People in small flats and on tight budgets want the floor kept free of dust, crumbs and sand without doing it daily. They need a low-priced robot vacuum cleaner with a mop and a charging dock. It works alone on hard floors, also under beds and sofas, and is started by hand or by phone over home Wi-Fi. It must get out from among chair legs, notice furniture and stairs, and lift sand grains of 1 mm. Owners empty it and wash its cloth without tools. Rooms reach 40 °C; hair and grit are everywhere.

Robot and dock must both take the 12 V, 1 A adapter already in stock (barrel plug 5.5 x 2.1 mm, centre positive).

The maker moulds and assembles plastic household appliances. It can't cut gears, and its benches are manned by hand, with screwdrivers and small presses and no time for adjusting.

| Target or limit | Value |
|---|---|
| Yearly volume | 100,000 |
| Factory cost, with dock | at most 30 dollars |
| Body across, without brushes | at most 320 mm |
| Height | at most 80 mm |
| Mass, with dock | at most 1.8 kg |
| Power on a hard floor | 14 W |
| Running time | at least 1 h |
| Speed | at least 0.2 m/s |
| Dirt held | 0.1 kg, 0.2 L |
| Sweeping reach beyond the body | at least 35 mm |
| Wiped width | at least 200 mm |
| Rounded door sill crossed | 8 mm |
| Dock, without plug | at most 160 wide, 120 deep, 80 high |

# The design

**What fits under 80 mm**

The robot has to free itself from among chair legs, so it must turn on the spot in little more room than it takes up. A square body of 320 has a diagonal of 453 and would jam. I take a disc of 290 with two driven wheels and a caster, 72.3 high at the bumper's lip.

A driven roller brush would help on carpet. With its housing it takes about 40 mm of height above a 12 mm floor gap. Even at the full 80 that leaves some 25 for a bin above it, and it adds a motor, a gear train and bearings to a 30 dollar product. The brief speaks of hard floors, so I leave it out. Two side brushes sweep dirt to a narrow suction mouth, and the bin stands right over it, from z 15.5 to 67.5, under a lid. The fan lies behind the bin, the battery and main board ahead of it, and the mop under the tail.

The brush axes stand at x ±92, y 65, with tips on a radius of 75. They reach hypot(92, 65) + 75 − 145 = 43 mm beyond the body. At the rear the sweep ends at y −10. I put the wheel axle at y −21, so that the bristles pass ahead of the tyres where these meet the floor. Brush drives, main board and battery take up the front, so the wheel drives reach backwards.

**Wheels that keep their grip**

Robot and dock come to about 1.5 kg, the robot alone to about 1.38 kg or 13.5 N. Rolling takes a tenth of that, and I allow 3 N for the mop: 4.4 N in all, or 2.2 × 0.0325 = 0.07 N m per wheel. The sill is harder. An 8 mm edge meets a 65 mm wheel 41 degrees from the bottom. With about 5.3 N on each wheel (an estimate), climbing takes 5.3 × 0.0325 × sin 41° = 0.11 N m.

A cheap brushed motor gives 2.5 mN m at 6,300 rpm. One worm stage of 90 to 1 at a third efficiency would leave 0.075 N m at the motor's rating, hardly more than a level floor takes. Four spur stages of 12 to 37 teeth make 90.4 to 1 and, at 66 % efficiency, 0.15 N m at 70 rpm, which is 0.24 m/s. The driver limits the current so that a jam gives 0.36 N m, or about 44 MPa in the last teeth. At room temperature acetal yields near 65, but the moist PA6 of the output gear near 45; strength and fatigue at 40 °C are to be worked out, and the current limit lowered if they fall short. Three equal acetal cluster gears turn on steel pins. All gears are moulded, because we can't cut any. The wheel's shaft runs in a sintered bush.

The ABS gear case is also the suspension arm, and swings 25 degrees, which lets the wheel drop 20 mm. A spring of 0.6 mm stainless wire pulls with about 4.4 N, 42.5 above the pivot. The axle is 44 ahead of it, so the tyre gets 4.4 × 42.5 / 44 = 4.3 N. That is less than the wheel's load, so the robot rides on its upper stops and keeps the mop down. The margin is thin, so the wheels' load must be weighed before release.

The caster has a 24 mm roller with 4.5 trail. Ahead of it two sloping acetal runners lift the nose onto a sill. Bumper strip, battery hatch and mouth plate all stay at z 10.2. The brush hubs hang lower and have domed undersides.

**Getting sand up into the bin**

A 1 mm sand grain falls at about 7 m/s, so the air has to rise faster. I make the throat 42 x 9. At 3 L/s, 0.003 / 0.00037 = 8.1 m/s. A soft TPE lip forms a funnel under it, and a silicone flap closes the top of the chimney when the fan stops. The fan motor gives 3.5 mN m at 15,000 rpm, or 5.5 W. If throat and filter cost 500 Pa, the air takes 1.5 W, so a plain 58 mm impeller may be 27 % efficient. The flow is an estimate until measured.

That margin over 7 m/s is gone if the joints leak, so all three air gaskets must be closed-cell EPDM sponge; the model says only foam so far. The filter stands in the bin, ahead of the fan. The exhaust leaves through a grille in the floor behind the wheels.

Each brush motor drives two stages of 10 to 56 teeth: 2.4 mN m × 31.4 × 0.8 = 0.06 N m at about 170 rpm. Three tufts that drag 0.1 N each need 0.02.

**Feeling walls and stairs**

A laser turret adds height and cost. I use a bumper over the front half with 3 mm of travel, two microswitches, three infrared wall sensors and three drop sensors. Pushing the bumper home takes about 3 N, and the wheels push with 9, of which floor and mop take 4.4. Ribs beside the switch fingers land on the chassis at the end of the travel, which spares the switches. The nose drop sensor looks down at y 120, 31 ahead of the roller's contact; I expect braking to take 15.

**Power and leads**

One hour at 14 W needs 14 Wh. One 18650 cell holds 9.6, two hold 7.4 × 2.6 = 19.2, so two it is. A slide switch, reached from below, cuts everything but pack and charger.

Hand assembly without checks invites swapped plugs, and 12 V on a 3.3 V pin kills the board. Each kind of lead gets its own connector series or number of ways. Left and right leads, and those of drop and side wall sensors, can still be swapped (jack and pads too, harmlessly). A swapped drop sensor may miss a stair, so this stays open until those plugs are keyed apart. The brushes share a kind, with opposite poles, since they turn against each other. Looms run beside the bin in forks that the deck closes, and those of the wheels have slack for the suspension.

**What 100,000 a year asks of the pieces**

The housings are injection moulded, with walls near 2 mm and mostly 0.6 degrees of draft. Chassis and bumper are ABS. Lid and top shell are polypropylene, which is cheaper and lighter but shrinks more, so the chassis has 3.8 mm holes for the 2.9 mm shell screws. The fan cover carries a hot motor and is glass-filled PBT. The dock tower is polycarbonate, black to the eye but clear to the homing beams. Gaskets and cloth are die cut, charging pads and dock contacts stamped. Motors, pack, switches, jacks and filter are bought.

The dock's plate slides under the robot's nose, and a slot in it guides skid and caster from 16 mm to either side. Sprung contacts press up on two pads beside the caster.

**Building and mending it**

Pads, sensors, caster, skid and mouth go on the chassis first, then wheel modules, brush drives, fan, switches and board. The bin drops in, the top is screwed on from below, and the bumper slides on from the front, held by its strip. Hinge arms and magnet caps need an ultrasonic welder, which the benches lack; whether one can be had is still to be asked. Battery, brushes and mop follow. The owner lifts the lid and takes out the bin, and unsnaps the mop. A brush needs one screw, the battery two. For a wheel module, mop, bumper and top come off first; then two screws free it, once its spring and plug are undone.

**Against the brief**

- Volume: moulded and stamped pieces suit it, but cycle and bench times are to be worked out. Cost: not costed yet, which must be done before release; brushed motors, moulded gears, no turret and no roller serve it.
- Across: met, 290. Height: met, 72.3. Mass: met by estimate, 1.5 kg.
- Power: 14 W expected, to be tested; every motor at its rating makes 18. Running time: met by calculation with a new pack, 1.4 h at 14 W; at 18 W it is 1.1 h, and with a pack aged to 80 % just 0.9 h, a miss: if the power test shows 18 W, a larger pack is needed.
- Speed: 0.24 m/s at 7.4 V and rated load; to be tested on a nearly empty pack, which turns the motors more slowly.
- Dirt: 0.2 L met by calculation, 0.1 kg to be tested. The bin has about 0.28 L, but only what lies below the flap counts, and lint may block the flap. At z 44 it would have just 0.15 L below it. I put it at z 55, 37.7 above the bin's floor, which over some 56 cm² makes 0.21 L. Its swing of 11.6 fits the 12 left under the cover, whose finger wells stand on either side of it, 51 apart, clear of flap and air. Dirt up to that height leaves only the top quarter of the filter free, so suction with a full bin is to be tested. Sand: to be tested.
- Sweeping reach: met, 43. Wiped width: met, 234.
- Sill: to be tested. With the mop's drag a wheel needs about 0.11 + 0.05 = 0.16 N m, just over the motor's rating but well under the limit of 0.36. A sharp 8 mm edge also needs tyre friction of tan 41° = 0.87, so a smooth or dusty one may stop it, and the mop's front edge may catch on it; the cure would be softer tyres or a sloped mop holder.
- Dock: met, 137 x 104 x 68. Adapter: met, the same jack on both, to be wired centre positive; charger (8.4 × 0.9 / 0.8 = 9.5 W at 80 % efficiency) and beams (0.6 W) stay under its 12 W.
- Start: keys and Wi-Fi have their supply, but circuit and app aren't shown and must be designed. Heat: Li-ion cells may be charged up to about 45 °C, so the pack's warming in a 40 °C room is to be measured. Hair and grit: a collar guards the wheel's axle, felt the brush's; to be tested.
- Stairs: to be tested. Nothing looks down at the tail, so reversing stays short: the controller holds it, by the wheel encoders, to floor just crossed going forward. Only out of the dock may the robot back without that, by its own length at most, which takes its tail 0.5 m from the dock's plate; the manual must tell owners to keep the dock at least 1 m from stairs.

Other trade-offs: carpets are cleaned poorly. The lid's hinge arms yield at about 14 N on the open lid, though the robot tips at 6. The dock's three beams are sent in pulses, but a hung controller could leave them all on. Resistors hold each to 0.05 A at 3.3 V; how far they then reach is to be tested. A linear regulator on the adapter's 12 V would turn 8.7 × 0.15 = 1.3 W into heat and fail. I take a step-down converter, which costs a little more: it gives 0.5 W and at 80 % efficiency loses 0.12 W. At some 150 K/W that makes it 19 K warmer than the air round it, which it bears steadily in a room at 40 °C: 59 °C, where such chips allow 125.

design.py (build123d, millimetres) builds the pieces and their assembly, and ends with product, the parts list, where each made piece names the folder of its shop programs. Its other words: bodies: what moves as one, the first standing still; joins: how the copies of a body hold; joints: a tree, each at 0 in the pose drawn; stops: copies that meet at the end of a range; couples: gears, screws, belts and cables; followers: pushed along until they touch; rolls: how it runs on the floor; springs: their two ends; cables: drawn only; order: each copy with the way it comes from, and how far; show: about six seconds of the product at work; along: threaded on before the wire is fixed; limbs: a latch, tab or flap that bends as part of its piece; yearly: how many are made in a year; spec: the ratings, loads, sizes and flows of such a product; drives: what moves each axis; tools: tool points with their payload. Part 1 of 4:

FILE: design.py
"""Round robot vacuum cleaner with its dock. The robot faces +y; +x is its right side."""

from math import acos, cos, degrees, hypot, pi, radians, sin, tan

from build123d import *


SIDES = (1, -1)  # right, left
WALL = 1.8
DRAFT = 0.6
PILOT_29, CLEAR_29 = 2.3, 3.2  # holes for 2.9 thread-forming screws
PILOT_22, CLEAR_22 = 1.7, 2.4  # and for 2.2
PIN_D, PIN_TIGHT, PIN_SNUG, PIN_SLIP, PIN_RUN = 2.0, 1.94, 1.98, 2.06, 2.2  # pins and motor shafts, and their holes
PIN_ROOM = 0.7  # end room of a captive pin, which ISO 2338 allows to be 0.5 longer
LEAD_IN = 0.4
CUP_D, CUP_BORE, CUP_SEAT_Z, CUP_Z = 8.2, 6.0, 12.9, 14.6  # sunk seats keep the screw heads of hatch and mouth off a sill
# Hinge, pivot and caster pins, caster stem and motor shafts have straight knurls about 0.2 over their holes; these are not drawn

# Body
BODY_R = 145.0
SKIN = 2.1
UNDER_Z, FLOOR_Z = 12.0, 14.0  # the two faces of the chassis floor
BELLY_Z = 10.2  # bumper strip, hatch and mouth all clear a sill of 10
SEAM_Z = 19.0  # where the white wall meets the dark band
BAND_R = 144.6
DECK_UNDER_Z, DECK_Z = 68.0, 70.0
RIM_EDGE_Z, RIM_Z, TOP_Z = 70.3, 71.7, 72.0
SHELL_END_Y = 1.5
STEP_R, NOSE_R = 129.5, 138.3  # the ledge under the bumper's lip
INNER_WALL_R = 137.0  # chassis wall behind the bumper
TOWERS = [(s * x, y) for x, y in ((68, 108.5), (130, -12), (62, -118)) for s in SIDES]  # shell screws
TOWER_SEAT_Z = 50.0
GROOVES, GROOVE_PITCH, GROOVE_W, GROOVE_H, GROOVE_Z, GROOVE_RISE = 19, 6.5, 2.6, 23.0, 22.4, 1.5
NOTCH_W, NOTCH_Z = 19.6, 68.4
JACK_ANGLE, JACK_W, JACK_H, JACK_HOLE_Z = -124.3, 12.0, 14.5, 9.3

# Lid and key panel
LID_R, LID_GAP, LID_OPEN = 124.0, 0.6, 95
HINGE_X, HINGE_Y, HINGE_Z, HINGE_T = 20.5, 132.5, 64.7, 10.0  # hidden hinge
NECK_R, NECK_W, FOOT_Y, FOOT_L, HINGE_PIN_L = 18.0, 4.4, 113.5, 9.0, 16.0
LID_PAD, LID_PAD_Y, LID_PAD_T = (92.0, 72.0, 20.0), 82.5, 0.8  # the lid is thicker from its hinges to behind the panel
MAGNETS, MAGNET, MAGNET_CAP = [(s * 24, -112) for s in SIDES], (8.0, 3.0), (12.0, 0.5)  # two pairs, 4 apart, hold the lid with about 4 N; the robot tips onto its nose at 7
LID_MAGNET_Z, DECK_MAGNET_Z = 66.9, 62.9  # the mouths of their pockets
PANEL_Y, PANEL_L, PANEL_W, DISH_L, DISH_W = 72.5, 59.0, 21.0, 71.0, 26.0
PANEL_HOLE_L, PANEL_HOLE_W, PANEL_CATCH_Z = 50.0, 15.0, 63.0
FLUTES, FLUTE_PITCH = 57, 3.3
KEY_BOARD, KEY_X, LAMP_D, LAMP_SKIN = (44.0, 12.0, 1.0), 13.0, 5.0, 0.8

# Bumper
BUMPER_END_Y, BUMPER_TRAVEL, LIP_R, LIP_Z = 4.8, 3.0, 134.0, 72.3
BUMPER_BOSS_R, BUMPER_BOSS_Z, BUMPER_BOSS_ANGLES = 140.2, 23.5, (0, 46, -46, 82, -82)
STOP_RIB_T, STOP_RIB_ANGLES = 1.2, [s * a for a in (17.5, 22.5) for s in SIDES]
STRIP_Z, STRIP_R = BELLY_Z, 134.0
GUIDES, GUIDE_D = [(s * x, y) for x, y in ((32, 128), (127, 12)) for s in SIDES], 3.6
PUSH_Z = 28.0  # height of the springs and switches
SPRING_X, SPRING_SEAT_Y, SPRING_END_Y, COIL_D, BUMPER_WIRE = 32.0, 119.0, 137.5, 6.0, 0.4
SWITCH_X, SWITCH_Y, SWITCH, SWITCH_PITCH, SWITCH_HOLE_Y = 48.0, 112.0, (20.0, 10.0, 6.4), 9.5, -2.5
PLUNGER_OUT, PLUNGER_STROKE, FINGER_WINDOW_D, NOSE_PLAY = 3.0, 2.0, 7.5, 1.6
WINDOW_L, WINDOW_H, WINDOW_Z = 36.0, 9.0, 41.5

# Sensors: three stations, each with a wall sensor and a drop sensor
STATION_ANGLES, STATION_PULLS = (0, -70, 70), ("+Y", "+X", "-X")  # and the way their slides leave the mould
SENSOR_BOARD, SENSOR_SCREW_X, EYE_X, EYE_D = (26.0, 11.0, 1.2), -8.6, 3.0, 4.0
DROP_R, DROP_Z, WALL_SENSOR_R = 120.0, 20.0, 127.6
BEACON_X, BEACON_EYE_X = 8.1, 9.0  # each receiver at the nose sees 15 degrees across the middle and 35 to its own side

# Wheel modules, in a frame of their own (origin on the axle, X to the rear, Y up, Z outward from the motor's face)
AXLE_Y, WHEEL_D, TYRE_W, CASE_X = -21.0, 65.0, 15.0, 80.5  # the tyres stand clear of the brushes' sweep
AXLE_Z = WHEEL_D / 2
WHEEL_MODULE, WHEEL_PINION, WHEEL_GEAR, WHEEL_SHIFT = 0.6, 12, 37, 0.3
WHEEL_STEP = WHEEL_MODULE * (WHEEL_PINION + WHEEL_GEAR) / 2
TRAIN_TILT = 15
CASE_R, CASE_MOTOR_R, CASE_H, COVER_T = 15.2, 16.3, 19.0, 2.0
GEAR_Z = {3: 2.6, 2: 6.6, 1: 10.6, 0: 14.4}  # underside of each gear, by its shaft counted from the axle
GEAR_PIN_Z = {3: 1.0, 2: 2.5, 1: 4.6, 0: 5.0}
CLUSTER_H, GEAR_PIN_L = 7.5, 16.0
PIVOT, PIVOT_D, PIVOT_L, ARM_DROP = (44.0, -12.0), 3.0, 26.0, 25
YOKE_GAP, YOKE_LUG, YOKE_SCREWS, YOKE_PEGS, YOKE_PEG_D = 19.5, 3.4, [(s * 12.8, -8.0) for s in SIDES], [(s * 6.0, 0) for s in SIDES], 2.8
WELL_L, WELL_W, WELL_X, WELL_WALL, WELL_DOOR = 70.0, 40.5, 99.25, 2.4, (104.0, -47.0)  # the wheel's well, and the corner that is open for its motor
TOE_X, NOSE_X, EAR_D = 56.0, -21.0, 5.4
EYE, WHEEL_SPRING_Z, WHEEL_WIRE, SPRING_POST_Y = (45.0, 30.5), 17.75, 0.6, 25.5
HORN_W = 3.0  # takes the spring's front loop
BUSH, BUSH_Z = (8.0, 11.0, 5.0), 20.0
TYRE_Z, HUB_WEB_Z, HUB_R, TREAD_BLOCKS = 22.0, 31.0, 28.5, 24
AXLE_D, AXLE_FLATS, JOURNAL_D = 7.7, 6.0, 7.9
MOTOR_D, MOTOR_L, MOTOR_HOLES, MOTOR_PILOT_D, MOTOR_SHAFT = 32.0, 19.5, 22.0, 6.2, 8.0  # 500-size can
WHEEL_PINION_Z, PINION_CAP = 2.3, 1.0  # pinions and impeller are pressed on until the shaft meets the floor of their bore
SPOT_D, SPOT_DEPTH = 5.2, 0.4  # seats of its screws, which then engage 2.6; their thread lock is a dry nylon patch, which spares the ABS
BUMP_STOP_X, BUMP_STOP_Z = 87.5, 48.6

# Side brushes. Their own frame: origin on the floor under the brush, X toward the motor
BRUSH_X, BRUSH_Y, BRUSH_R, BRUSH_POSE, BRUSH_DROOP = 92.0, 65.0, 75.0, 72, 10
BRUSH_TRAIN_ANGLE = 145
BRUSH_MODULE, BRUSH_PINION, BRUSH_GEAR, BRUSH_SHIFT = 0.5, 10, 56, 0.4
BRUSH_STEP = BRUSH_MODULE * (BRUSH_PINION + BRUSH_GEAR) / 2
BRUSH_CASE_R, BRUSH_CASE_Z, BRUSH_BUSH_Z = 16.5, 26.0, 12.0
BRUSH_GEAR_Z, BRUSH_CLUSTER_Z, BRUSH_PINION_Z, BRUSH_PIN_Z = 18.0, 17.7, 21.2, 14.9
BRUSH_EARS, BRUSH_MOUNTS = [(0, s * 18.2) for s in SIDES], [(27, s * 20.8) for s in SIDES]
SPINDLE_D, SPINDLE_FLATS, SPINDLE_END_Z = 7.0, 5.0, 7.0
TUFT_R, TUFT_Z, TUFT_D, TUFT_T, TUFT_ROOT = 7.5, 9.1, 2.8, 1.5, 10.0
BRUSH_HUB_Z, BRUSH_HUB_H, BRUSH_HUB_R = 7.5, 7.8, 17.0

# Caster
CASTER_Y, TRAIL, ROLLER_D, ROLLER_W = 93.5, 4.5, 24.0, 12.6
FORK_Z, FORK_TOP_Z, STEM_BOSS_Z, STEM_D, STEM_GRIP, STEM_FLOAT = 25.0, 32.5, 40.5, 4.0, 6.2, 0.3
STEM_L, FORK_W = STEM_BOSS_Z + STEM_FLOAT - FORK_TOP_Z + STEM_GRIP, ROLLER_W + 5.8
SKID_X, SKID_Y, SKID_L, SKID_Z, SKID_T = 7.5, 120.5, 20.0, 3.0, 2.2  # two ramps of 20 degrees lift the nose onto a sill
SKID_SCREWS = [(s * 13.5, 113.8) for s in SIDES]

# Air path
# The fan draws 3 L/s: 9 m/s under the lip and 8 m/s up the throat, in which sand of 1 mm falls at 7
MOUTH_Y, MOUTH_L, MOUTH_W, MOUTH_SCREW_X = 10.5, 42.0, 9.0, 69.5
LIP_CORNERS, LIP_R_IN, LIP_T, LIP_FLANGE_T, LIP_REAR_Z, LIP_FRONT_Z = ((21, -3), (35, 5)), 2.0, 1.2, 0.9, 0.6, 4.0
BIN_Y, BIN_L, BIN_W, BIN_Z, BIN_TOP_Z, BIN_DRAFT, BIN_FLANGE = -4.0, 124.0, 68.0, 15.5, 67.5, 1.5, 1.5
BIN_KEY_Y, BIN_KEY, BIN_KEYWAY_W = 18.8, (30.0, 2.0, 12.0), 4.0  # a bin that is put in back to front stands on this rib, 10 too high
CHIMNEY_Z, FLAP, FLAP_Y, FLAP_PEGS, FLAP_ROOT_Y = 55.0, (47.0, 19.0, 0.5), 13.7, [(x, 19.4) for x in (-15, 0, 15)], 15.8  # 0.21 L of dirt fits below the flap
PEG_D, PEG_HEAD, BIN_CATCH_Z, BIN_HOOK_W, BIN_BARB = 3.0, (5.6, 1.3), 57.5, 12.0, 0.8
OUTLET_L, OUTLET_H, OUTLET_Z = 60.0, 16.0, 40.0
FILTER, PREFILTER_T = (72.0, 49.6, 10.0), 3.0
GASKET_T, GASKET_GAP, GASKET_LAND = 2.0, 1.4, 2.5
FAN_Y, SCROLL_Y, SCROLL_R, SCROLL_Z, SCROLL_TOP_Z = -93.0, -96.5, 34.5, 21.0, 33.0
FAN_GASKET_T, FAN_FOOT_Z = 1.5, 15.0
EXHAUST_L, EXHAUST_W, EXHAUST_TURN, CHUTE_L = 54.0, 16.0, 23, 19.0
CHAMBER, CHAMBER_Z, PLENUM_W = (76.0, 19.0), 60.0, 48.0
FAN_POSTS = [(40.5, -82), (-40.5, -82), (-22, -132)]
IMPELLER_D, BLADES, IMPELLER_Z, INLET_D = 58.0, 7, 30.7, 24.0
FAN_MOTOR_D, FAN_MOTOR_L, FAN_MOTOR_HOLES, FAN_MOTOR_Z, FAN_SHAFT = 23.8, 27.0, 16.0, 37.0, 11.0  # 260-size can

# Supply and main board
BATTERY_Y, BATTERY, BAY, BAY_Z = 52.0, (69.6, 37.4, 19.0), (71.0, 39.0), 34.7  # two 18650 cells side by side
BATTERY_PAD = (50.0, 16.0, 2.0)
NOOK_X, NOOK_Y, NOOK, NOOK_Z = 42.5, 57.0, (22.0, 22.0), 24.0  # finger room round the pack's plug, beside the bay and under the same hatch
PACK_SOCKET_X, PACK_SOCKET, PACK_SOCKET_Z, PACK_SOCKET_PITCH, PACK_SOCKET_EAR = 45.5, (6.0, 10.0, 9.0), 31.0, 17.0, 1.5
MAIN_SWITCH_AT, MAIN_SWITCH_Z, MAIN_SWITCH_PITCH, MAIN_SWITCH_EAR, MAIN_SWITCH_H, SLIDER_W, SLIDER_TRAVEL = (-63.0, 42.0), 20.0, 19.0, 0.8, 7.0, 3.6, 3.2
LOOM_X, LOOM_FORKS_Y = 70.5, (22, -28)  # the way of the looms past the bin
HATCH_SCREWS = [(60, BATTERY_Y), (-43, BATTERY_Y)]
BOARD, BOARD_Y, BOARD_Z = (94.0, 66.0, 1.6), 68.0, 44.0
BOARD_HOLES = [(s * 42.6, y) for y in (39.5, 84) for s in SIDES]
SOCKETS = {  # on the main board: x, y on the board, angle, pins, pitch (1.5 is JST ZH, 2 JST PH, 2.5 JST XH); each kind of lead has a plug of its own
    "fan": (-18, -28.5, 0, 4, 2.5), "keys": (0, -28.5, 0, 5, 1.5), "power": (12, -28.5, 0, 2, 2.5), "battery": (22.5, -28.5, 0, 3, 2.5), "jack": (33, -28.5, 0, 3, 2),
    "pads": (-23.9, 28.5, 0, 3, 2), "nose drop": (-13.7, 28.5, 0, 4, 2), "nose wall": (18.8, 28.5, 0, 6, 2),
    **{f"{hand} {use}": (side * x, y, angle, pins, pitch) for side, hand in ((1, "right"), (-1, "left"))
       for use, x, y, angle, pins, pitch in (("wheel", 42.5, -17, 90, 5, 2), ("brush", 42.5, -6.5, 90, 2, 2), ("wall", 42.5, 3, 90, 4, 2), ("drop", 39.5, 28.5, 0, 4, 2), ("switch", 31.2, 28.5, 0, 2, 1.5))},
}
SENSOR_SOCKET_X, DOCK_WIRE_PADS = 7.8, [(x, -11) for x in (-19, -12, 12, 19)]
PAD_X, PAD_Y, PAD_W, PAD_BOSS_Z, PAD_SCREW_Y = 32.0, 94.0, 14.0, 20.0, -11.5
PAD_T, PAD_BEND_R, PAD_LEGS, PAD_BENDS = 0.4, 0.5, (8.0, 8.7, 12.2, 1.0), (-90, 90, 90)
PAD_TUCK = 1.5  # a pad drops through its window and slides forward, so that the floor backs its front lip

# Mop
MOP_R, MOP_FRONT_Y, PILE_T, BACKING_T, TAPE_T = 135.0, -56.0, 3.0, 2.0, 1.0  # the cloth begins behind the tyres at their full drop
HOLDER_Z = PILE_T + BACKING_T + TAPE_T
TAB_Y, TAB_D, HOLDER_RIM_Z = -118.0, 48.0, 8.6  # the gap over the rim takes a fingertip, and lets the exhaust out at the tail
MOP_HOOKS, MOP_PEGS = [(s * 72, -96) for s in SIDES], [(s * 32, -120) for s in SIDES]

# Dock. Its own frame: origin on the floor under the middle of the tower
DOCK_Y, DOCK_L, DOCK_W, DOCK_H, DOCK_CAP_T = 164.0, 137.2, 37.2, 68.0, 1.4
DOCK_CAP = (124.0, 24.0)
DOCK_CAP_GATE = (0, 7.0)
PLATE_Z, PLATE_FRONT, DOCK_SCREW_X, DOCK_FOOT_Z = 5.5, -85.0, 50.0, 3.0  # base plate
DOCK_RIBS = [(s * x, front) for x, front in ((5, PLATE_FRONT), (20, -58), (39, PLATE_FRONT), (44, PLATE_FRONT)) for s in SIDES]
FUNNEL = [(25, PLATE_FRONT), (11, -55), (11, -43)]  # leads skid and caster in from 16 to either side
BEAM_X, BEAM_SLIT, VANE_T, VANE_L, VANE_Y, VANE_Z = 4.0, 2.0, 2.2, 11.0, -9.0, (37.5, 46.5)  # two vanes part the left, middle and right beams
DOCK_FEET = [(s * x, y) for x, y in ((54, -70), (60, -14)) for s in SIDES]
DOCK_BOARD, DOCK_BOARD_Y, DOCK_BOARD_Z = (48.0, 34.0, 1.6), 1.6, 39.0
CONTACT_W, CONTACT_T, CONTACT_BEND_R, CONTACT_ROOT_Y, CONTACT_SCREW_Y = 8.0, 0.7, 1.5, -1.0, -10.0
CONTACT_LEGS, CONTACT_BENDS = (57.5, 7.25, 7.0, 5.0), (45, -45, -45)


def turned_by(point, angle, about=(0, 0)):
    """A point of the plane, turned about another."""
    x, y, a = point[0] - about[0], point[1] - about[1], radians(angle)
    return (about[0] + x * cos(a) - y * sin(a), about[1] + x * sin(a) + y * cos(a))


def lean(height, angle=DRAFT):
    return height * tan(radians(angle))


SHAFTS = [turned_by((k * WHEEL_STEP, 0), TRAIN_TILT) for k in range(5)]  # axle, three clusters, motor
NOSE = turned_by((NOSE_X, FLOOR_Z - AXLE_Z + EAR_D / 2), -ARM_DROP, PIVOT)  # this ear lands on the floor at full drop
CASE_EARS = [NOSE, *(turned_by(p, TRAIN_TILT) for p in ((16, -16.6), (14, 16.6), turned_by((4 * WHEEL_STEP + 17.7, 0), -50, (4 * WHEEL_STEP, 0))))]
PIVOT_Y, PIVOT_Z = AXLE_Y - PIVOT[0], AXLE_Z + PIVOT[1]
WHEEL_SPRING_X, WHEEL_SPRING_Y, WHEEL_SPRING_HEIGHT = CASE_X + WHEEL_SPRING_Z, AXLE_Y - EYE[0] + 3.5, AXLE_Z + EYE[1]
HINGE_STOP_Y = HINGE_Y - (DECK_UNDER_Z - HINGE_Z - NECK_W / 2 / sin(radians(LID_OPEN))) / lean(1, LID_OPEN - 90)
BIN_BACK_Y = BIN_Y - BIN_W / 2 + lean(BIN_TOP_Z - OUTLET_Z, BIN_DRAFT)  # the bin's rear face at the outlet
CHAMBER_Y = BIN_BACK_Y - GASKET_GAP + lean(OUTLET_Z - SCROLL_Z, BIN_DRAFT) - CHAMBER[1] / 2
PLENUM_L = CHAMBER_Y - FAN_Y + 19
SWITCH_SEAT_Z = PUSH_Z - SWITCH[2] / 2
SWITCH_SCREWS = [(s * SWITCH_X + k * SWITCH_PITCH / 2, SWITCH_Y + SWITCH_HOLE_Y) for s in SIDES for k in SIDES]
STATIONS = [Rot(0, 0, a) for a in STATION_ANGLES]
BUMPER_BOSSES = [Rot(0, 0, a) * Pos(0, BUMPER_BOSS_R) for a in BUMPER_BOSS_ANGLES]
JACK_PLACE = Rot(0, 0, JACK_ANGLE) * Pos(0, BODY_R - 0.3, SEAM_Z)
DOCK_JACK_PLACE = Pos(0, DOCK_W / 2, PLATE_Z)
YOKES = [Pos(s * (CASE_X + CASE_H / 2), PIVOT_Y) for s in SIDES]
EXHAUST = Pos(0, SCROLL_Y) * Rot(0, 0, EXHAUST_TURN) * Pos(0, EXHAUST_W / 2 - SCROLL_R)  # where the outlet leaves the scroll, along X
CHUTE = EXHAUST * Pos(EXHAUST_L - CHUTE_L / 2 - 0.3, 0)
PACK_SOCKET_SCREWS = [(PACK_SOCKET_X, NOOK_Y + s * PACK_SOCKET_PITCH / 2) for s in SIDES]
MAIN_SWITCH_SCREWS = [(MAIN_SWITCH_AT[0] + s * MAIN_SWITCH_PITCH / 2, MAIN_SWITCH_AT[1]) for s in SIDES]


def both(x, y):
    return [(s * x, y) for s in SIDES]


def along_y(x, z):
    """A frame whose Z runs forward through (x, z)."""
    return Plane((x, 0, z), x_dir=(1, 0, 0), z_dir=(0, 1, 0)).location


def along_x(side, y, z):
    """A frame whose Z runs outward on that side through (y, z)."""
    return Plane((0, y, z), x_dir=(0, -1, 0), z_dir=(side, 0, 0)).location


def on_arm(side, at=(0, 0), z=0.0, turn=0.0):
    """A place in a wheel module; the right one is the mirror image of the left."""
    return along_x(side, AXLE_Y, AXLE_Z) * Location((at[0], -side * at[1], CASE_X + z), (0, 0, -side * turn))


def on_brush(side, x=0.0, y=0.0, z=0.0):
    return Location((side * BRUSH_X, BRUSH_Y, 0), (0, 0, 90 + side * (BRUSH_TRAIN_ANGLE - 90))) * Pos(x, y, z)


def on_bin_back(out):
    """The plane of the bin's sloping rear face, moved out; Z points to the rear."""
    return Location((0, BIN_BACK_Y, OUTLET_Z), (90 + BIN_DRAFT, 0, 0)) * Pos(0, 0, out)


def wall_r(z):
    """Outer radius of the white wall at a height."""
    return BODY_R - lean(z - SEAM_Z)


WAYS = {"+Y": (0, 1, 0), "+X": (1, 0, 0), "-X": (-1, 0, 0)}
SENSOR_EYES = [(Plane((station * Pos(s * x, INNER_WALL_R - 1.2, WINDOW_Z)).position, z_dir=WAYS[pull]).location, pull)
               for station, pull, x in [*zip(STATIONS, STATION_PULLS, [EYE_X] * 3), (STATIONS[0], STATION_PULLS[0], BEACON_EYE_X)] for s in SIDES]
TUFT_PLACES = [Rot(0, 0, 120 * k) * Pos(TUFT_R, 0, TUFT_Z) * Rot(0, 90 + BRUSH_DROOP, 0) for k in range(3)]


# Features of a moulding. Each has its given size at z0 and narrows by the draft toward z1.


class Pad(BasePartObject):
    """A sketch, extruded with draft."""

    def __init__(self, sketch, z0, z1, draft=DRAFT, mode=Mode.ADD):
        solids = [Solid.extrude(face.moved(Pos(0, 0, z0)), (0, 0, z1 - z0)) for face in sketch.faces()]
        if draft:
            root = Plane((0, 0, z0), z_dir=(0, 0, z1 - z0))
            solids = [s.draft([f for f in s.faces() if abs(f.normal_at().Z) < 0.5], root, draft) for s in solids]
        super().__init__(Compound(solids), mode=mode)


class Post(BasePartObject):
    """A round boss, pin or hole."""

    def __init__(self, d, z0, z1, draft=DRAFT, mode=Mode.ADD):
        root, height = Plane((0, 0, z0), x_dir=(1, 0, 0), z_dir=(0, 0, z1 - z0)), abs(z1 - z0)
        solid = Solid.make_cone(d / 2, d / 2 - lean(height, draft), height, root) if draft else Solid.make_cylinder(d / 2, height, root)
        super().__init__(solid, mode=mode)


class Bore(Post):
    """A plain hole, left by a straight core pin."""

    def __init__(self, d, z0, z1):
        super().__init__(d, z0, z1, 0, Mode.SUBTRACT)


class Seat(BasePartObject):
    """A plain hole with a lead-in at its mouth, z0."""

    def __init__(self, d, z0, z1, lead=LEAD_IN):
        section = [(0, z0), (d / 2 + lead, z0), (d / 2, z0 + (lead if z1 > z0 else -lead)), (d / 2, z1), (0, z1)]
        super().__init__(Solid.revolve(Plane.XZ * outline(section).face(), 360, Axis.Z), mode=Mode.SUBTRACT)


class Pilot(Post):
    """A deep hole with its mouth at z0, left by a tapered core pin."""

    def __init__(self, d, z0, z1):
        super().__init__(d + 0.06, z0, z1, 0.55, Mode.SUBTRACT)


class Block(Pad):
    """A rib, lug or pocket, x by y, with corners of radius r."""

    def __init__(self, x, y, z0, z1, r=0.0, draft=DRAFT, mode=Mode.ADD):
        super().__init__(oblong(x, y, r), z0, z1, draft, mode)


class Turned(BasePartObject):
    """A section (r, z), revolved about Z. A third number rounds that corner."""

    def __init__(self, section, mode=Mode.ADD):
        super().__init__(Solid.revolve(Plane.XZ * outline(section).face(), 360, Axis.Z), mode=mode)


class Prism(BasePartObject):
    """A section (x, z), extruded along Y about its middle."""

    def __init__(self, section, width, mode=Mode.ADD):
        super().__init__(Solid.extrude(Plane.XZ.offset(width / 2) * outline(section).face(), (0, width, 0)), mode=mode)


def outline(points):
    with BuildSketch() as sketch:
        Polygon(*[p[:2] for p in points], align=None)
        for x, y, r in (p for p in points if len(p) > 2):
            fillet(sketch.vertices().sort_by_distance((x, y, 0))[0], r)
    return sketch.sketch


def oblong(x, y, r=0.0):
    with BuildSketch() as sketch:
        if r >= y / 2:
            SlotOverall(x, y)
        elif r:
            RectangleRounded(x, y, r)
        else:
            Rectangle(x, y)
    return sketch.sketch


def bar(a, b, width):
    """A web with round ends from a to b."""
    with BuildSketch() as sketch:
        SlotCenterPoint(((a[0] + b[0]) / 2, (a[1] + b[1]) / 2), b, width)
    return sketch.sketch


def double_d(d, flats):
    with BuildSketch() as sketch:
        Circle(d / 2)
        Rectangle(2 * d, flats, mode=Mode.INTERSECT)
    return sketch.sketch


def teeth(module, count, shift):
    """Involute teeth of 20 degrees, thinned for backlash. A wheel has a tooth on +X, a pinion a gap."""
    pitch, pressure = module * count / 2, radians(20)
    base, root = pitch * cos(pressure), pitch - module * (1.25 - shift)
    tip = pitch + module * (shift + (0.88 if shift > 0 else 1))
    thick = module * (pi / 2 + 2 * shift * tan(pressure) - (0.04 if shift > 0 else 0.12))
    start = max(base, root)

    def half(r):
        a = acos(min(base / r, 1))
        return degrees(thick / (2 * pitch) + tan(pressure) - pressure - tan(a) + a)

    def spot(r, angle):
        return turned_by((r, 0), angle)

    edges, step = [], 360 / count
    for k in range(count):
        middle = step * (k + 0.5 * (shift > 0))
        for way in SIDES:
            edges.append(Edge.make_three_point_arc(*(spot(r, middle + way * half(r)) for r in (start, (start + tip) / 2, tip))))
            if root < start:
                edges.append(Edge.make_line(*(spot(r, middle + way * half(start)) for r in (root, start))))
        edges.append(Edge.make_line(*(spot(tip, middle + way * half(tip)) for way in SIDES)))
        edges.append(Edge.make_line(spot(root, middle + half(start)), spot(root, middle + step - half(start))))
    return Face(Wire(edges))


def bent_strip(legs, bends, t, radius):
    """Section of a strip that starts along +X with its underside on Y = 0: straight legs, and bends between them."""
    with BuildSketch() as sketch:
        with BuildLine():
            ends = []
            for offset in (0, t):
                at, heading = (0, offset), 0
                ends.append(at)
                for leg, bend in zip(legs, (*bends, 0)):
                    to = turned_by((at[0] + leg, at[1]), heading, at)
                    Line(at, to)
                    at = to
                    if bend:
                        reach = radius + t - offset if bend > 0 else -radius - offset
                        centre = turned_by((at[0], at[1] + reach), heading, at)
                        ThreePointArc(at, turned_by(at, bend / 2, centre), turned_by(at, bend, centre))
                        at, heading = turned_by(at, bend, centre), heading + bend
                ends.append(at)
            Line(ends[0], ends[2])
            Line(ends[1], ends[3])
        make_face()
    return sketch.sketch


# Chassis and covers


def chassis_hollows(overlap=0.0):
    """What is open to the underside: battery bay and plug nook, caster well, screw towers and the doors for the bumper's bosses."""
    with BuildPart() as hollows:
        with Locations((0, BATTERY_Y)):
            Block(*BAY, UNDER_Z - 1, BAY_Z, 2)
        with Locations((NOOK_X, NOOK_Y)):
            Block(*NOOK, UNDER_Z - 1, NOOK_Z, 2)
        with Locations((0, CASTER_Y)):
            Turned([(0, UNDER_Z - 1), (17.7, UNDER_Z - 1), (17.5, FORK_TOP_Z - 1.4), (15.5, FORK_TOP_Z + 0.6), (4, FORK_TOP_Z + 0.6), (3.5, FORK_TOP_Z), (0, FORK_TOP_Z)])
        with Locations(*TOWERS):
            Post(7.6, UNDER_Z - 1, TOWER_SEAT_Z)
        with Locations(*BUMPER_BOSSES), Locations((0, -2.2)):
            Block(14.6 + overlap, 10 + overlap, UNDER_Z - 1, BUMPER_BOSS_Z + 1 + overlap)
    return hollows.part


def spring_door():
    """An arch in the front wall round a bumper spring, open down to the floor."""
    with BuildSketch() as sketch:
        Circle(4.6)
        Rectangle(9.2, PUSH_Z - FLOOR_Z, align=(Align.CENTER, Align.MIN))
    return sketch.sketch


def make_chassis():
    with BuildPart() as chassis:
        # Rear half: the dark band, and a lip that centres the top shell
        lip_r = BODY_R - SKIN - 0.4
        Turned([(0, UNDER_Z), (BAND_R + 0.06, UNDER_Z, 1.2), (BAND_R - 0.02, SEAM_Z), (lip_r, SEAM_Z), (lip_r - 0.3, SEAM_Z + 3), (lip_r - 1.3, SEAM_Z + 3), (lip_r - 1.45, FLOOR_Z), (0, FLOOR_Z)])
        with Locations((0, SHELL_END_Y - 0.1 + 100)):
            Block(320, 200, SEAM_Z + 4, UNDER_Z - 1, mode=Mode.SUBTRACT)
        with Locations(JACK_PLACE):
            Block(16, 10, 4, 0, mode=Mode.SUBTRACT)
        # Front half: set back, with a wall up to the deck
        Post(2 * INNER_WALL_R, UNDER_Z, FLOOR_Z, 0)
        with BuildPart():
            Post(2 * INNER_WALL_R, FLOOR_Z, DECK_UNDER_Z)
            Post(2 * INNER_WALL_R - 3.9, DECK_UNDER_Z, FLOOR_Z, mode=Mode.SUBTRACT)
            with Locations((0, -103)):
                Block(320, 202, DECK_UNDER_Z + 1, UNDER_Z, mode=Mode.SUBTRACT)
            with Locations(*both(HINGE_X, HINGE_Y)):
                Block(HINGE_T + 10.5, 16, DECK_UNDER_Z + 1, HINGE_Z - NECK_R - 4, mode=Mode.SUBTRACT)
        # Bin well, open to the fan; the bin stands on two ribs, against the front wall, and over its key
        foot = 2 * lean(BIN_TOP_Z - FLOOR_Z, BIN_DRAFT)
        with BuildPart():
            with Locations((0, BIN_Y - 0.2)):
                Block(BIN_L - foot + 6.2, BIN_W - foot + 5.8, FLOOR_Z, 48, 7)
                Block(BIN_L - foot + 1, BIN_W - foot + 0.6, FLOOR_Z, 49, 4, -BIN_DRAFT, Mode.SUBTRACT)
            with Locations((0, CHAMBER_Y + 8)):
                Block(CHAMBER[0] + 1.4, 16, 50, FLOOR_Z, mode=Mode.SUBTRACT)
        with Locations(*both(48, BIN_Y)):
            Block(1.4, BIN_W - 8, FLOOR_Z, BIN_Z)
        with Locations((0, BIN_KEY_Y)):
            Block(*BIN_KEY[:2], FLOOR_Z, FLOOR_Z + BIN_KEY[2], 0.8, 1.5)
        # Wheel wells reach the deck, and keep what the tyres carry in away from board and motors
        with BuildPart():
            with Locations(*both(WELL_X, AXLE_Y)):
                Block(WELL_W + 2 * WELL_WALL, WELL_L + 2 * WELL_WALL, FLOOR_Z, DECK_UNDER_Z - 0.3, 3, 0.55)
                Block(WELL_W, WELL_L, FLOOR_Z, DECK_UNDER_Z, 0.6, -0.55, Mode.SUBTRACT)
            with Locations((0, WELL_DOOR[1] - 10)):
                Block(2 * WELL_DOOR[0], 20, FLOOR_Z, DECK_UNDER_Z, 0, -DRAFT, Mode.SUBTRACT)
            with Locations(*both(WHEEL_SPRING_X, AXLE_Y + WELL_L / 2)):
                Block(COIL_D + 2.4, 8, DECK_UNDER_Z, WHEEL_SPRING_HEIGHT - 5.5, mode=Mode.SUBTRACT)
        # Bosses for the skid ahead of the caster
        with Locations(*SKID_SCREWS):
            Post(5, FLOOR_Z, FLOOR_Z + 4)
            Bore(PILOT_22, FLOOR_Z + 4, UNDER_Z)
        # Forks that carry the looms past the bin; the deck closes them
        for y in LOOM_FORKS_Y:
            with Locations(*both(LOOM_X - 0.4, y)):
                Block(16.2, 2.4, FLOOR_Z, 62.5)
            with Locations(*both(LOOM_X, y)):
                Block(8.2, 4, 63, 54.5, mode=Mode.SUBTRACT)
        # Battery bay, plug nook, caster well and screw towers
        with Locations((NOOK_X, NOOK_Y)):
            Block(NOOK[0] + 2 * WALL, NOOK[1] + 2 * WALL, FLOOR_Z, NOOK_Z + WALL, 3.8)
        with Locations(*PACK_SOCKET_SCREWS):
            Post(5, NOOK_Z + WALL, PACK_SOCKET_Z)
            Bore(PILOT_22, PACK_SOCKET_Z, NOOK_Z + 1.3)
        with Locations((0, BATTERY_Y)):
            Block(BAY[0] + 2 * WALL, BAY[1] + 2 * WALL + 0.6, FLOOR_Z, BAY_Z + WALL, 3.8)
        with Locations((0, CASTER_Y)):
            Turned([(0, FLOOR_Z), (19.5, FLOOR_Z), (19.3, FORK_TOP_Z - 0.6), (16.3, FORK_TOP_Z + 2.4), (4.1, FORK_TOP_Z + 2.4), (4, STEM_BOSS_Z), (0, STEM_BOSS_Z)])
        with Locations((0, CASTER_Y - 19)):
            Block(16, 4, FLOOR_Z, FORK_TOP_Z - 1)
        with Locations(*TOWERS):
            Post(11, FLOOR_Z, TOWER_SEAT_Z + 4)
        # Standoffs for the main board and the fan, cored from below
        for places, top in ((BOARD_HOLES, BOARD_Z), (FAN_POSTS, SCROLL_TOP_Z)):
            with Locations(*places):
                Post(6.6, FLOOR_Z, top)
                Bore(PILOT_29, top, top - 9)
                Post(3.6, UNDER_Z, top - 10.5, mode=Mode.SUBTRACT)
        with Locations(*both(PLENUM_W / 2 + 1.3, FAN_Y), (0, FAN_Y - 20.3)):
            Block(2.2, 2.2, FLOOR_Z, SCROLL_Z)  # the fan housing stands on these, which sets the squeeze of its gasket
        # Bosses for the brush drives, switches, charging pads, hatch and mouth
        with Locations(*[on_brush(s, *p) for s in SIDES for p in BRUSH_MOUNTS]):
            Post(6.2, FLOOR_Z, BRUSH_CASE_Z)
            Bore(PILOT_29, BRUSH_CASE_Z, BRUSH_CASE_Z - 8.6)
        for places, top in ((SWITCH_SCREWS, SWITCH_SEAT_Z), (MAIN_SWITCH_SCREWS, MAIN_SWITCH_Z), (both(PAD_X, PAD_Y + PAD_SCREW_Y), PAD_BOSS_Z)):
            with Locations(*places):
                Post(5, FLOOR_Z, top)
                Bore(PILOT_22, top, max(top - 7.4, FLOOR_Z - 0.7))
        with Locations(*HATCH_SCREWS, *both(MOUTH_SCREW_X, MOUTH_Y)):
            Post(CUP_D + 3.4, FLOOR_Z, CUP_Z + WALL)
            Post(6.2, CUP_Z + WALL, CUP_Z + 9.8)
            Seat(CUP_D + 0.3, UNDER_Z, CUP_Z)
            Bore(PILOT_29, CUP_Z, CUP_Z + 8.5)
        # Posts for the wheel springs: the loop drops over a horn, and the deck shuts it in
        with Locations(*both(WHEEL_SPRING_X, SPRING_POST_Y + 0.8)):
            Block(8, 2.6, FLOOR_Z, DECK_UNDER_Z - 0.3)
            with Locations(*both(HORN_W / 2 + 2, 0)):
                Block(4, 4, DECK_UNDER_Z, WHEEL_SPRING_HEIGHT - 0.4, mode=Mode.SUBTRACT)
            with Locations((0, 4.5)):
                Block(2.2, 10, FLOOR_Z, WHEEL_SPRING_HEIGHT - 2)
        # Bumper spring seats
        with Locations(*both(SPRING_X, SPRING_SEAT_Y - 1.05)):
            Block(8, 2.4, FLOOR_Z, PUSH_Z + 4)
            with Locations((0, -3)):
                Block(1.6, 5, FLOOR_Z, PUSH_Z + 2)
        with Locations(*[along_y(s * SPRING_X, PUSH_Z) for s in SIDES]):
            Post(4.4, SPRING_SEAT_Y - 1, SPRING_SEAT_Y + 4.5, 3)
            Pad(spring_door(), INNER_WALL_R, SPRING_SEAT_Y + 6, 0, Mode.SUBTRACT)
        with Locations(*[along_y(s * SWITCH_X, PUSH_Z) for s in SIDES]):
            Bore(FINGER_WINDOW_D, INNER_WALL_R, SPRING_SEAT_Y + 1)
        # Sensor stations: two wells look down, two eyes look out, and slotted fins take the upright board
        length, width, thick = SENSOR_BOARD
        with Locations(*STATIONS):
            with Locations((0, DROP_R)):
                Block(13.4, 8.4, FLOOR_Z, DROP_Z)
            with Locations((SENSOR_SCREW_X, DROP_R)):
                Post(5, FLOOR_Z, DROP_Z)
                Bore(PILOT_22, DROP_Z, DROP_Z - 6.2)
            with Locations(*both(EYE_X, DROP_R)):
                Block(4.7, 5, DROP_Z, UNDER_Z, mode=Mode.SUBTRACT)
            with Locations(*both(length / 2, WALL_SENSOR_R + 3.1)):
                Block(3.8, 9.6, FLOOR_Z, WINDOW_Z + width / 2)
            with Locations((0, WALL_SENSOR_R + 5)):
                Block(1.9, 6, FLOOR_Z, WINDOW_Z + width / 2)
            with Locations((0, WALL_SENSOR_R + thick / 2)):
                Block(length + 0.6, thick + 0.5, WINDOW_Z + width / 2 + 1, WINDOW_Z - width / 2, mode=Mode.SUBTRACT)
        with Locations(*[eye for eye, _ in SENSOR_EYES]):
            Bore(EYE_D, 2.5, -2.5)
        # Cradle of the charging jack
        with Locations(JACK_PLACE):
            with Locations(*both(5.6, -8.1)):
                Block(1.8, 9, FLOOR_Z - SEAM_Z, 9)
            with Locations((0, -7.5)):
                Block(1.6, 10, FLOOR_Z - SEAM_Z, 0)
            with Locations((0, -3.4)):
                Block(15, 1.6, FLOOR_Z - SEAM_Z, 0)
        add(chassis_hollows(), mode=Mode.SUBTRACT)
        with Locations(*TOWERS):
            Seat(7.5, TOWER_SEAT_Z + 4, TOWER_SEAT_Z + 2)  # the shell's bosses stray by 0.5 as polypropylene shrinks
            Bore(CLEAR_29 + 0.6, TOWER_SEAT_Z, TOWER_SEAT_Z + 2)
        with Locations((0, CASTER_Y)):
            Seat(STEM_D + 0.25, STEM_BOSS_Z, FORK_TOP_Z)
        with Locations((PACK_SOCKET_X, NOOK_Y)):
            Block(PACK_SOCKET[0] + 0.4, PACK_SOCKET[1] + 0.4, NOOK_Z, NOOK_Z + WALL, 0, 0, Mode.SUBTRACT)
        # Openings in the floor
        with BuildSketch() as openings:
            for side, yoke in zip(SIDES, YOKES):
                with Locations((side * (CASE_X + TYRE_Z + TYRE_W / 2), AXLE_Y + 0.5)):
                    RectangleRounded(TYRE_W + 3.5, WHEEL_D + 3.5, 2)
                with Locations((side * (CASE_X + 12), AXLE_Y - 5.5)):
                    RectangleRounded(26.4, 46, 2)
                for places, d in ((YOKE_SCREWS, CLEAR_29), (YOKE_PEGS, YOKE_PEG_D + 0.15)):
                    with Locations(yoke), Locations(*places):
                        Circle(d / 2)
            with Locations(MAIN_SWITCH_AT):
                RectangleRounded(13, 10, 3)
            with Locations((0, MOUTH_Y)):
                RectangleRounded(MOUTH_L, MOUTH_W, 3)
            with Locations(*both(BRUSH_X, BRUSH_Y)):
                Circle(5.7)
            with Locations(*both(PAD_X, PAD_Y - PAD_TUCK)):
                Rectangle(PAD_W + 0.6, PAD_W + 0.6)
            # The bumper's guides: those at the nose are wide, so that a glancing blow turns it and trips one switch
            for (x, y), play in zip(GUIDES, (NOSE_PLAY, NOSE_PLAY, 0.25, 0.25)):
                with Locations((x, y - BUMPER_TRAVEL / 2)):
                    RectangleRounded(GUIDE_D + 2 * play, GUIDE_D + BUMPER_TRAVEL, GUIDE_D / 2)
            with Locations(CHUTE), GridLocations(0, 5.6, 1, 3):
                RectangleRounded(CHUTE_L, 4.2, 1)  # exhaust grille, behind the wheels
            with Locations(*MOP_HOOKS):
                Rectangle(3, 8.6)
            with Locations(*MOP_PEGS):
                Circle(2.15)
        extrude(openings.sketch, amount=FLOOR_Z, mode=Mode.SUBTRACT)
    return chassis.part


def groove_outline(k, grow=0.0):
    """Tail groove k from the middle, seen from behind."""
    low = GROOVE_Z + abs(k) * GROOVE_RISE
    return [(k * GROOVE_PITCH + a * (GROOVE_W / 2 + grow), low + b) for a, b in ((-1, -grow), (1, -grow), (1, GROOVE_H + grow), (-1, GROOVE_H + grow))]


def chevron_outline(margin=1.8):
    last = GROOVES // 2
    half = last * GROOVE_PITCH + GROOVE_W / 2 + margin
    rise = half * GROOVE_RISE / GROOVE_PITCH
    low, high = GROOVE_Z - margin, GROOVE_Z + GROOVE_H + margin
    return [(0, low), (half, low + rise), (half, high + rise), (0, high), (-half, high + rise), (-half, low + rise)]


def wall_cone(inset, top=DECK_Z):
    """Section of the solid that lies an inset inside the white wall."""
    return [(0, SEAM_Z), (wall_r(SEAM_Z) - inset, SEAM_Z), (wall_r(top) - inset, top), (0, top)]

def make_top_shell():
    seat_r, edge_r = LID_R + LID_GAP, wall_r(RIM_EDGE_Z)
    with BuildPart() as shell:
        # Rear half: wall, sloping rim and the deck that the lid lies on
        Turned([(0, DECK_Z), (seat_r, DECK_Z), (seat_r, RIM_Z), (edge_r, RIM_EDGE_Z, 1), (BODY_R, SEAM_Z), (BODY_R - SKIN, SEAM_Z), (wall_r(68.4) - SKIN, 68.4), (seat_r + 2, RIM_Z - 2.1), (seat_r + 1.2, DECK_UNDER_Z), (0, DECK_UNDER_Z)])
        with Locations((0, SHELL_END_Y - lean(TOP_Z - SEAM_Z) + 100)):
            Block(320, 200, TOP_Z, SEAM_Z - 1, mode=Mode.SUBTRACT)
        # Front half: the rim steps down to a ledge under the bumper's lip
        with BuildPart():
            Turned([(0, DECK_Z), (seat_r, DECK_Z), (seat_r, RIM_Z), (STEP_R - 0.5, RIM_Z - 0.3), (STEP_R + 0.5, RIM_EDGE_Z), (NOSE_R, RIM_EDGE_Z), (NOSE_R, DECK_UNDER_Z), (0, DECK_UNDER_Z)])
            with Locations((0, -100)):
                Block(320, 200, 60, 80, draft=0, mode=Mode.SUBTRACT)
        # Chevron of blind grooves at the tail
        for depth, shapes in ((0.2, [chevron_outline()]), (0.9, [groove_outline(k - GROOVES // 2) for k in range(GROOVES)])):
            with BuildPart(mode=Mode.SUBTRACT):
                with Locations((0, -BODY_R + 5)):
                    for shape in shapes:
                        Prism(shape, 24)
                Turned(wall_cone(depth), mode=Mode.SUBTRACT)
        # Finger notch
        with Locations((0, -129.5)):
            Block(NOTCH_W + 3.6, 26, DECK_Z - 0.4, NOTCH_Z - WALL, 2, 0)
        with Locations(Rot(0, 0, -90)):
            Prism([(119, NOTCH_Z), (136, NOTCH_Z), (141, RIM_EDGE_Z + 0.3), (141, 74), (119, 74)], NOTCH_W, Mode.SUBTRACT)
        with Locations(JACK_PLACE):
            Block(JACK_W + 0.4, 10, 0, JACK_H, mode=Mode.SUBTRACT)
        # Under the lid: recess for its pad, bin opening, key panel seat, magnet wells, hinge lugs, bosses and ribs
        length, width, corner = LID_PAD
        with Locations((0, LID_PAD_Y)):
            Block(length + 3.6, width + 2.6, DECK_UNDER_Z, DECK_UNDER_Z - LID_PAD_T, corner + WALL, 0)
            Block(length + 1.2, width + 1.2, DECK_Z, DECK_Z - LID_PAD_T - 0.1, corner + 0.6, 0, Mode.SUBTRACT)
        with Locations((0, PANEL_Y)):
            Block(PANEL_L - 1, PANEL_W - 1, DECK_UNDER_Z, DECK_Z, PANEL_W, 0)
        with Locations((0, BIN_Y)):
            Block(BIN_L + 18.6, BIN_W + 9, DECK_UNDER_Z, 63, 7)
            Block(BIN_L + 15, BIN_W + 5.4, DECK_Z, 63, 5, -DRAFT, Mode.SUBTRACT)
        with Locations((0, PANEL_Y)):
            Block(PANEL_HOLE_L + 3.2, PANEL_HOLE_W + 3.2, DECK_UNDER_Z, PANEL_CATCH_Z, 1.6)
            Block(PANEL_HOLE_L + 0.15, PANEL_HOLE_W + 0.15, PANEL_CATCH_Z, DECK_Z, mode=Mode.SUBTRACT)
        with Locations(*MAGNETS):
            step, bottom = DECK_MAGNET_Z - 1.6, DECK_MAGNET_Z - MAGNET[1] - 0.1
            Turned([(0, DECK_UNDER_Z), (8.4, DECK_UNDER_Z), (8.2, step), (5.8, step), (5.6, bottom - 1.4), (0, bottom - 1.4)])
            Post(MAGNET_CAP[0] + 1.4, DECK_Z, DECK_MAGNET_Z, 2, Mode.SUBTRACT)
            Pilot(MAGNET[0] + 0.2, DECK_MAGNET_Z, bottom)
        with Locations(*both(HINGE_X, 0)):
            with Locations((0, HINGE_STOP_Y - 7.5)):
                Block(HINGE_T + 3.4, 15, DECK_Z, DECK_UNDER_Z - LID_PAD_T, draft=0, mode=Mode.SUBTRACT)
            with Locations(*both(HINGE_T / 2 + 1.6, HINGE_Y)):
                Block(2.8, 5.3, DECK_UNDER_Z, HINGE_Z - 2.8)
        with Locations(*[along_x(s, HINGE_Y, HINGE_Z) for s in SIDES]):
            Seat(PIN_TIGHT, HINGE_X + HINGE_PIN_L / 2, HINGE_X - HINGE_T, 0.3)
        with Locations(*TOWERS):
            Post(6.5, DECK_Z - 0.3, DECK_UNDER_Z - 0.2, 0)
            Post(6.5, DECK_UNDER_Z - 0.2, TOWER_SEAT_Z + 2)
            Pilot(PILOT_29, TOWER_SEAT_Z + 2, DECK_UNDER_Z - 0.5)
        with Locations(*STATIONS), Locations((0, WALL_SENSOR_R - 1)):
            Block(1.6, 6, DECK_UNDER_Z, WINDOW_Z + SENSOR_BOARD[1] / 2 + 0.1)
        with Locations((0, -52), (0, 46), (0, 98)):
            Block(100, 1.2, DECK_UNDER_Z, DECK_UNDER_Z - 3)
        # Bump stops over the axles take a push on the lid straight to the wheel cases
        with Locations(*both(BUMP_STOP_X, AXLE_Y)):
            Block(11, 1.6, DECK_UNDER_Z, BUMP_STOP_Z)
            Block(1.6, 8, DECK_UNDER_Z, BUMP_STOP_Z + 2.5)
    return shell.part


def make_lid():
    with BuildPart() as lid:
        Turned([(0, DECK_Z), (LID_R - 1.4, DECK_Z), (LID_R, TOP_Z - 0.6), (LID_R, TOP_Z - 0.2), (LID_R - 0.2, TOP_Z), (0, TOP_Z)])
        with Locations((0, LID_PAD_Y)):
            Block(*LID_PAD[:2], DECK_Z, DECK_Z - LID_PAD_T, LID_PAD[2], 0)
        # Fine flutes over the front segment
        with BuildSketch(Plane.XY.offset(TOP_Z)):
            with Locations((0, PANEL_Y + 30)):
                with GridLocations(FLUTE_PITCH, 0, FLUTES, 1):
                    Rectangle(1.2, 60)
            with Locations((0, PANEL_Y)):
                Rectangle(2 * LID_R, 1.2)
            Circle(LID_R - 1.5, mode=Mode.INTERSECT)
        extrude(amount=-0.1, mode=Mode.SUBTRACT)
        with Locations((0, PANEL_Y)):
            Block(DISH_L, DISH_W, TOP_Z, TOP_Z - 0.6, DISH_W, 30, Mode.SUBTRACT)
            Block(PANEL_L + 1.2, PANEL_W + 1.2, DECK_Z - LID_PAD_T, TOP_Z, PANEL_W, 0, Mode.SUBTRACT)
        # Sockets for the hinge arms and the magnets
        with Locations(*both(HINGE_X, FOOT_Y)):
            Block(HINGE_T + 2.3, FOOT_L + 2.3, DECK_Z, DECK_Z - 1.4, draft=0)
            Block(HINGE_T + 0.2, FOOT_L + 0.2, DECK_Z, DECK_Z - 1.4, draft=0, mode=Mode.SUBTRACT)
        with Locations(*MAGNETS):
            Post(MAGNET_CAP[0] - 0.8, DECK_Z, LID_MAGNET_Z)
            Pilot(MAGNET[0] + 0.2, LID_MAGNET_Z, DECK_Z)
    return lid.part


def make_magnet_cap():
    """Welded over a magnet's pocket."""
    with BuildPart() as cap:
        Post(MAGNET_CAP[0], 0, MAGNET_CAP[1], 0)
    return cap.part


def make_hinge_arm():
    """A swan neck about the hinge axis: X forward, Y up. The arms bear 14 N on the open lid, and the robot tips at 6."""
    top = DECK_Z - HINGE_Z
    with BuildPart() as arm:
        with BuildSketch() as side:
            Circle(NECK_R + NECK_W / 2)
            Circle(NECK_R - NECK_W / 2, mode=Mode.SUBTRACT)
            with Locations((0, top)):
                Rectangle(30, 30, align=(Align.MAX, Align.MAX), mode=Mode.INTERSECT)
            add(bar((0, 0), (0, -NECK_R), NECK_W))
            Circle(2.6)
            with Locations((FOOT_Y - HINGE_Y, top - 0.9)):
                Rectangle(FOOT_L, 1.8)
        for way in SIDES:
            Pad(side.sketch, 0, way * HINGE_T / 2)
        for way in SIDES:
            Seat(PIN_RUN, way * HINGE_T / 2, 0, 0.3)
    return arm.part


def make_key_panel():
    reach = PANEL_HOLE_L / 2
    with BuildPart() as panel:
        Block(PANEL_L, PANEL_W, DECK_Z, TOP_Z, PANEL_W, 0)
        fillet(panel.faces().sort_by(Axis.Z)[-1].edges(), 0.5)
        Bore(LAMP_D, DECK_Z, TOP_Z - LAMP_SKIN)  # the status light glows through this skin
        # Locating ribs and two hooks
        with Locations((0, PANEL_HOLE_W / 2 - 0.65), (0, 0.65 - PANEL_HOLE_W / 2)):
            Block(36, 1.1, DECK_Z, DECK_Z - 2.5, draft=0)
        with PolarLocations(0, 2):
            Prism([(reach - 1.4, DECK_Z), (reach - 0.15, DECK_Z), (reach - 0.15, PANEL_CATCH_Z), (reach + 0.55, PANEL_CATCH_Z), (reach + 0.55, PANEL_CATCH_Z - 0.5), (reach - 0.3, PANEL_CATCH_Z - 2.3), (reach - 1.25, PANEL_CATCH_Z - 2.3)], 2.9)
    return panel.part


def window_opening():
    """The slot for the nose window: a flared rebate, and a throat whose ends slope so that a slide can leave it askew."""
    with BuildPart() as opening:
        with Locations(along_y(0, WINDOW_Z)):
            Block(WINDOW_L - 2.4, WINDOW_H - 2.4, 141, BODY_R + 1, WINDOW_H, -22)
        Turned(wall_cone(1.2), mode=Mode.SUBTRACT)
        throat = [Plane(along_y(0, WINDOW_Z)).offset(y) * oblong(WINDOW_L + longer, WINDOW_H + higher, WINDOW_H) for y, longer, higher in ((141, -3.2, -2), (BODY_R, 0, -1.8))]
        loft(throat)
    return opening.part


def make_bumper():
    with BuildPart() as bumper:
        Turned([(BODY_R, SEAM_Z), (wall_r(LIP_Z), LIP_Z - 0.7, 1.8), (LIP_R + 0.3, LIP_Z), (LIP_R, LIP_Z - 0.3), (LIP_R, LIP_Z - 1.4), (wall_r(70.2) - SKIN, 70.2), (BODY_R - SKIN, SEAM_Z)])
        with Locations((0, BUMPER_END_Y + lean(74 - SEAM_Z) - 100)):
            Block(320, 200, 74, SEAM_Z - 1, mode=Mode.SUBTRACT)
        with Locations(*STATIONS):
            add(window_opening(), mode=Mode.SUBTRACT)
        # Screw bosses, spring seats and the fingers that press the switches
        with Locations(*BUMPER_BOSSES):
            Post(4.8, BUMPER_BOSS_Z, FLOOR_Z)
            with Locations((0, 1.7)):
                Block(3, 3.4, BUMPER_BOSS_Z, SEAM_Z + 0.2)
            Pilot(PILOT_22, FLOOR_Z, BUMPER_BOSS_Z - 1.1)
        with Locations(*[along_y(s * SPRING_X, PUSH_Z) for s in SIDES]):
            Post(7.2, SPRING_END_Y + 2.6, SPRING_END_Y)
            Post(4.4, SPRING_END_Y, SPRING_END_Y - 4.5, 3)
        with Locations(*[along_y(s * SWITCH_X, PUSH_Z) for s in SIDES]):
            Post(3.6, 135.6, SWITCH_Y + SWITCH[1] / 2 + PLUNGER_OUT + BUMPER_TRAVEL - PLUNGER_STROKE, 1)
        # A rib on each side of a finger lands on the chassis wall, so that a knock does not bottom the switch
        for angle in STOP_RIB_ANGLES:
            tip, root = INNER_WALL_R + BUMPER_TRAVEL * cos(radians(angle)), BODY_R - SKIN / 2
            with Locations(Rot(0, 0, angle) * Pos(0, (tip + root) / 2)):
                Block(STOP_RIB_T, root - tip, BUMPER_BOSS_Z, SEAM_Z + 0.2)
    return bumper.part


def make_bumper_strip():
    top = UNDER_Z - 0.2
    with BuildPart() as strip:
        Turned([(STRIP_R, STRIP_Z), (141.2, STRIP_Z), (BAND_R + 0.07, 13), (BAND_R, SEAM_Z), (BAND_R - 1.7, SEAM_Z), (BAND_R - 1.8, 13.4), (140.9, top), (STRIP_R, top)])
        with Locations((0, BUMPER_END_Y + 0.1 - 100)):
            Block(320, 200, SEAM_Z + 1, STRIP_Z - 1, mode=Mode.SUBTRACT)
        # Guide pegs and sunk screw seats
        for x, y in GUIDES:
            out = (STRIP_R + 2) / hypot(x, y)
            Pad(bar((x, y), (x * out, y * out), 7), STRIP_Z, top, 0)
        with Locations(*GUIDES):
            Turned([(0, top), (GUIDE_D / 2, top), (GUIDE_D / 2, FLOOR_Z + 0.6), (GUIDE_D / 2 - 0.6, FLOOR_Z + 2.6), (0, FLOOR_Z + 2.6)])
        with Locations(*BUMPER_BOSSES):
            Post(7.2, top, FLOOR_Z, 0)
            Bore(4.7, STRIP_Z, UNDER_Z + 0.2)
            Bore(CLEAR_22, UNDER_Z, FLOOR_Z)
    return strip.part


def make_sensor_window():
    """Built where the nose window sits."""
    with BuildPart() as window:
        with Locations(along_y(0, WINDOW_Z)):
            Block(WINDOW_L - 3, WINDOW_H - 2.1, 140, BODY_R + 1, WINDOW_H, 0)
        Turned(wall_cone(0.7), mode=Mode.INTERSECT)
        # Flange behind the bumper
        with BuildPart():
            with Locations(along_y(0, WINDOW_Z)):
                Block(WINDOW_L + 4, WINDOW_H + 4, 138, BODY_R, WINDOW_H, 0)
            Turned(wall_cone(SKIN + 0.03), mode=Mode.INTERSECT)
        Turned(wall_cone(SKIN + 1.2), mode=Mode.SUBTRACT)
    return window.part


def screw_cup():
    """A sunk seat for a screw that goes up into the chassis; it also locates its piece."""
    with BuildPart() as cup:
        Turned([(0, UNDER_Z), (CUP_D / 2, UNDER_Z), (CUP_D / 2, CUP_Z - LEAD_IN), (CUP_D / 2 - LEAD_IN, CUP_Z), (0, CUP_Z)])
    return cup.part


def make_battery_hatch():
    screws = [(x, y - BATTERY_Y) for x, y in HATCH_SCREWS]
    with BuildPart() as hatch:
        with BuildSketch(Plane.XY.offset(BELLY_Z)):
            RectangleRounded(BAY[0] + 5, BAY[1] + 5, 4)
            with Locations((NOOK_X, NOOK_Y - BATTERY_Y)):
                RectangleRounded(NOOK[0] + 4, NOOK[1] + 4, 3)
            add(bar(*screws, CUP_D + 3.4))
        extrude(amount=UNDER_Z - BELLY_Z)
        chamfer(hatch.faces().sort_by(Axis.Z)[0].edges(), 1)
        Block(BAY[0] - 0.6, BAY[1] - 0.6, UNDER_Z, FLOOR_Z + 0.3, 2, 3)
        Block(BAY[0] - 3.4, BAY[1] - 3.4, FLOOR_Z + 0.3, UNDER_Z, 1, mode=Mode.SUBTRACT)
        with GridLocations(20, 0, 3, 1):
            Block(1.1, BAY[1] - 3, UNDER_Z, FLOOR_Z + 0.3, draft=0)
        with Locations(*screws):
            add(screw_cup())
            Bore(CUP_BORE, BELLY_Z, CUP_SEAT_Z)
            Bore(CLEAR_29, CUP_SEAT_Z, CUP_Z)
    return hatch.part


def make_battery_pad():
    """Presses the pack onto the hatch."""
    with BuildPart() as foam:
        Block(*BATTERY_PAD[:2], 0, BATTERY_PAD[2], 2, 0)
    return foam.part


# Wheel modules


def wheel_case_outline(inset):
    with BuildSketch() as sketch:
        add(bar(SHAFTS[0], SHAFTS[4], 2 * (CASE_R - inset)))
        with Locations(SHAFTS[4]):
            Circle(CASE_MOTOR_R - inset)
    return sketch.sketch


MOTOR_SCREWS = [turned_by((4 * WHEEL_STEP, s * MOTOR_HOLES / 2), TRAIN_TILT) for s in SIDES]
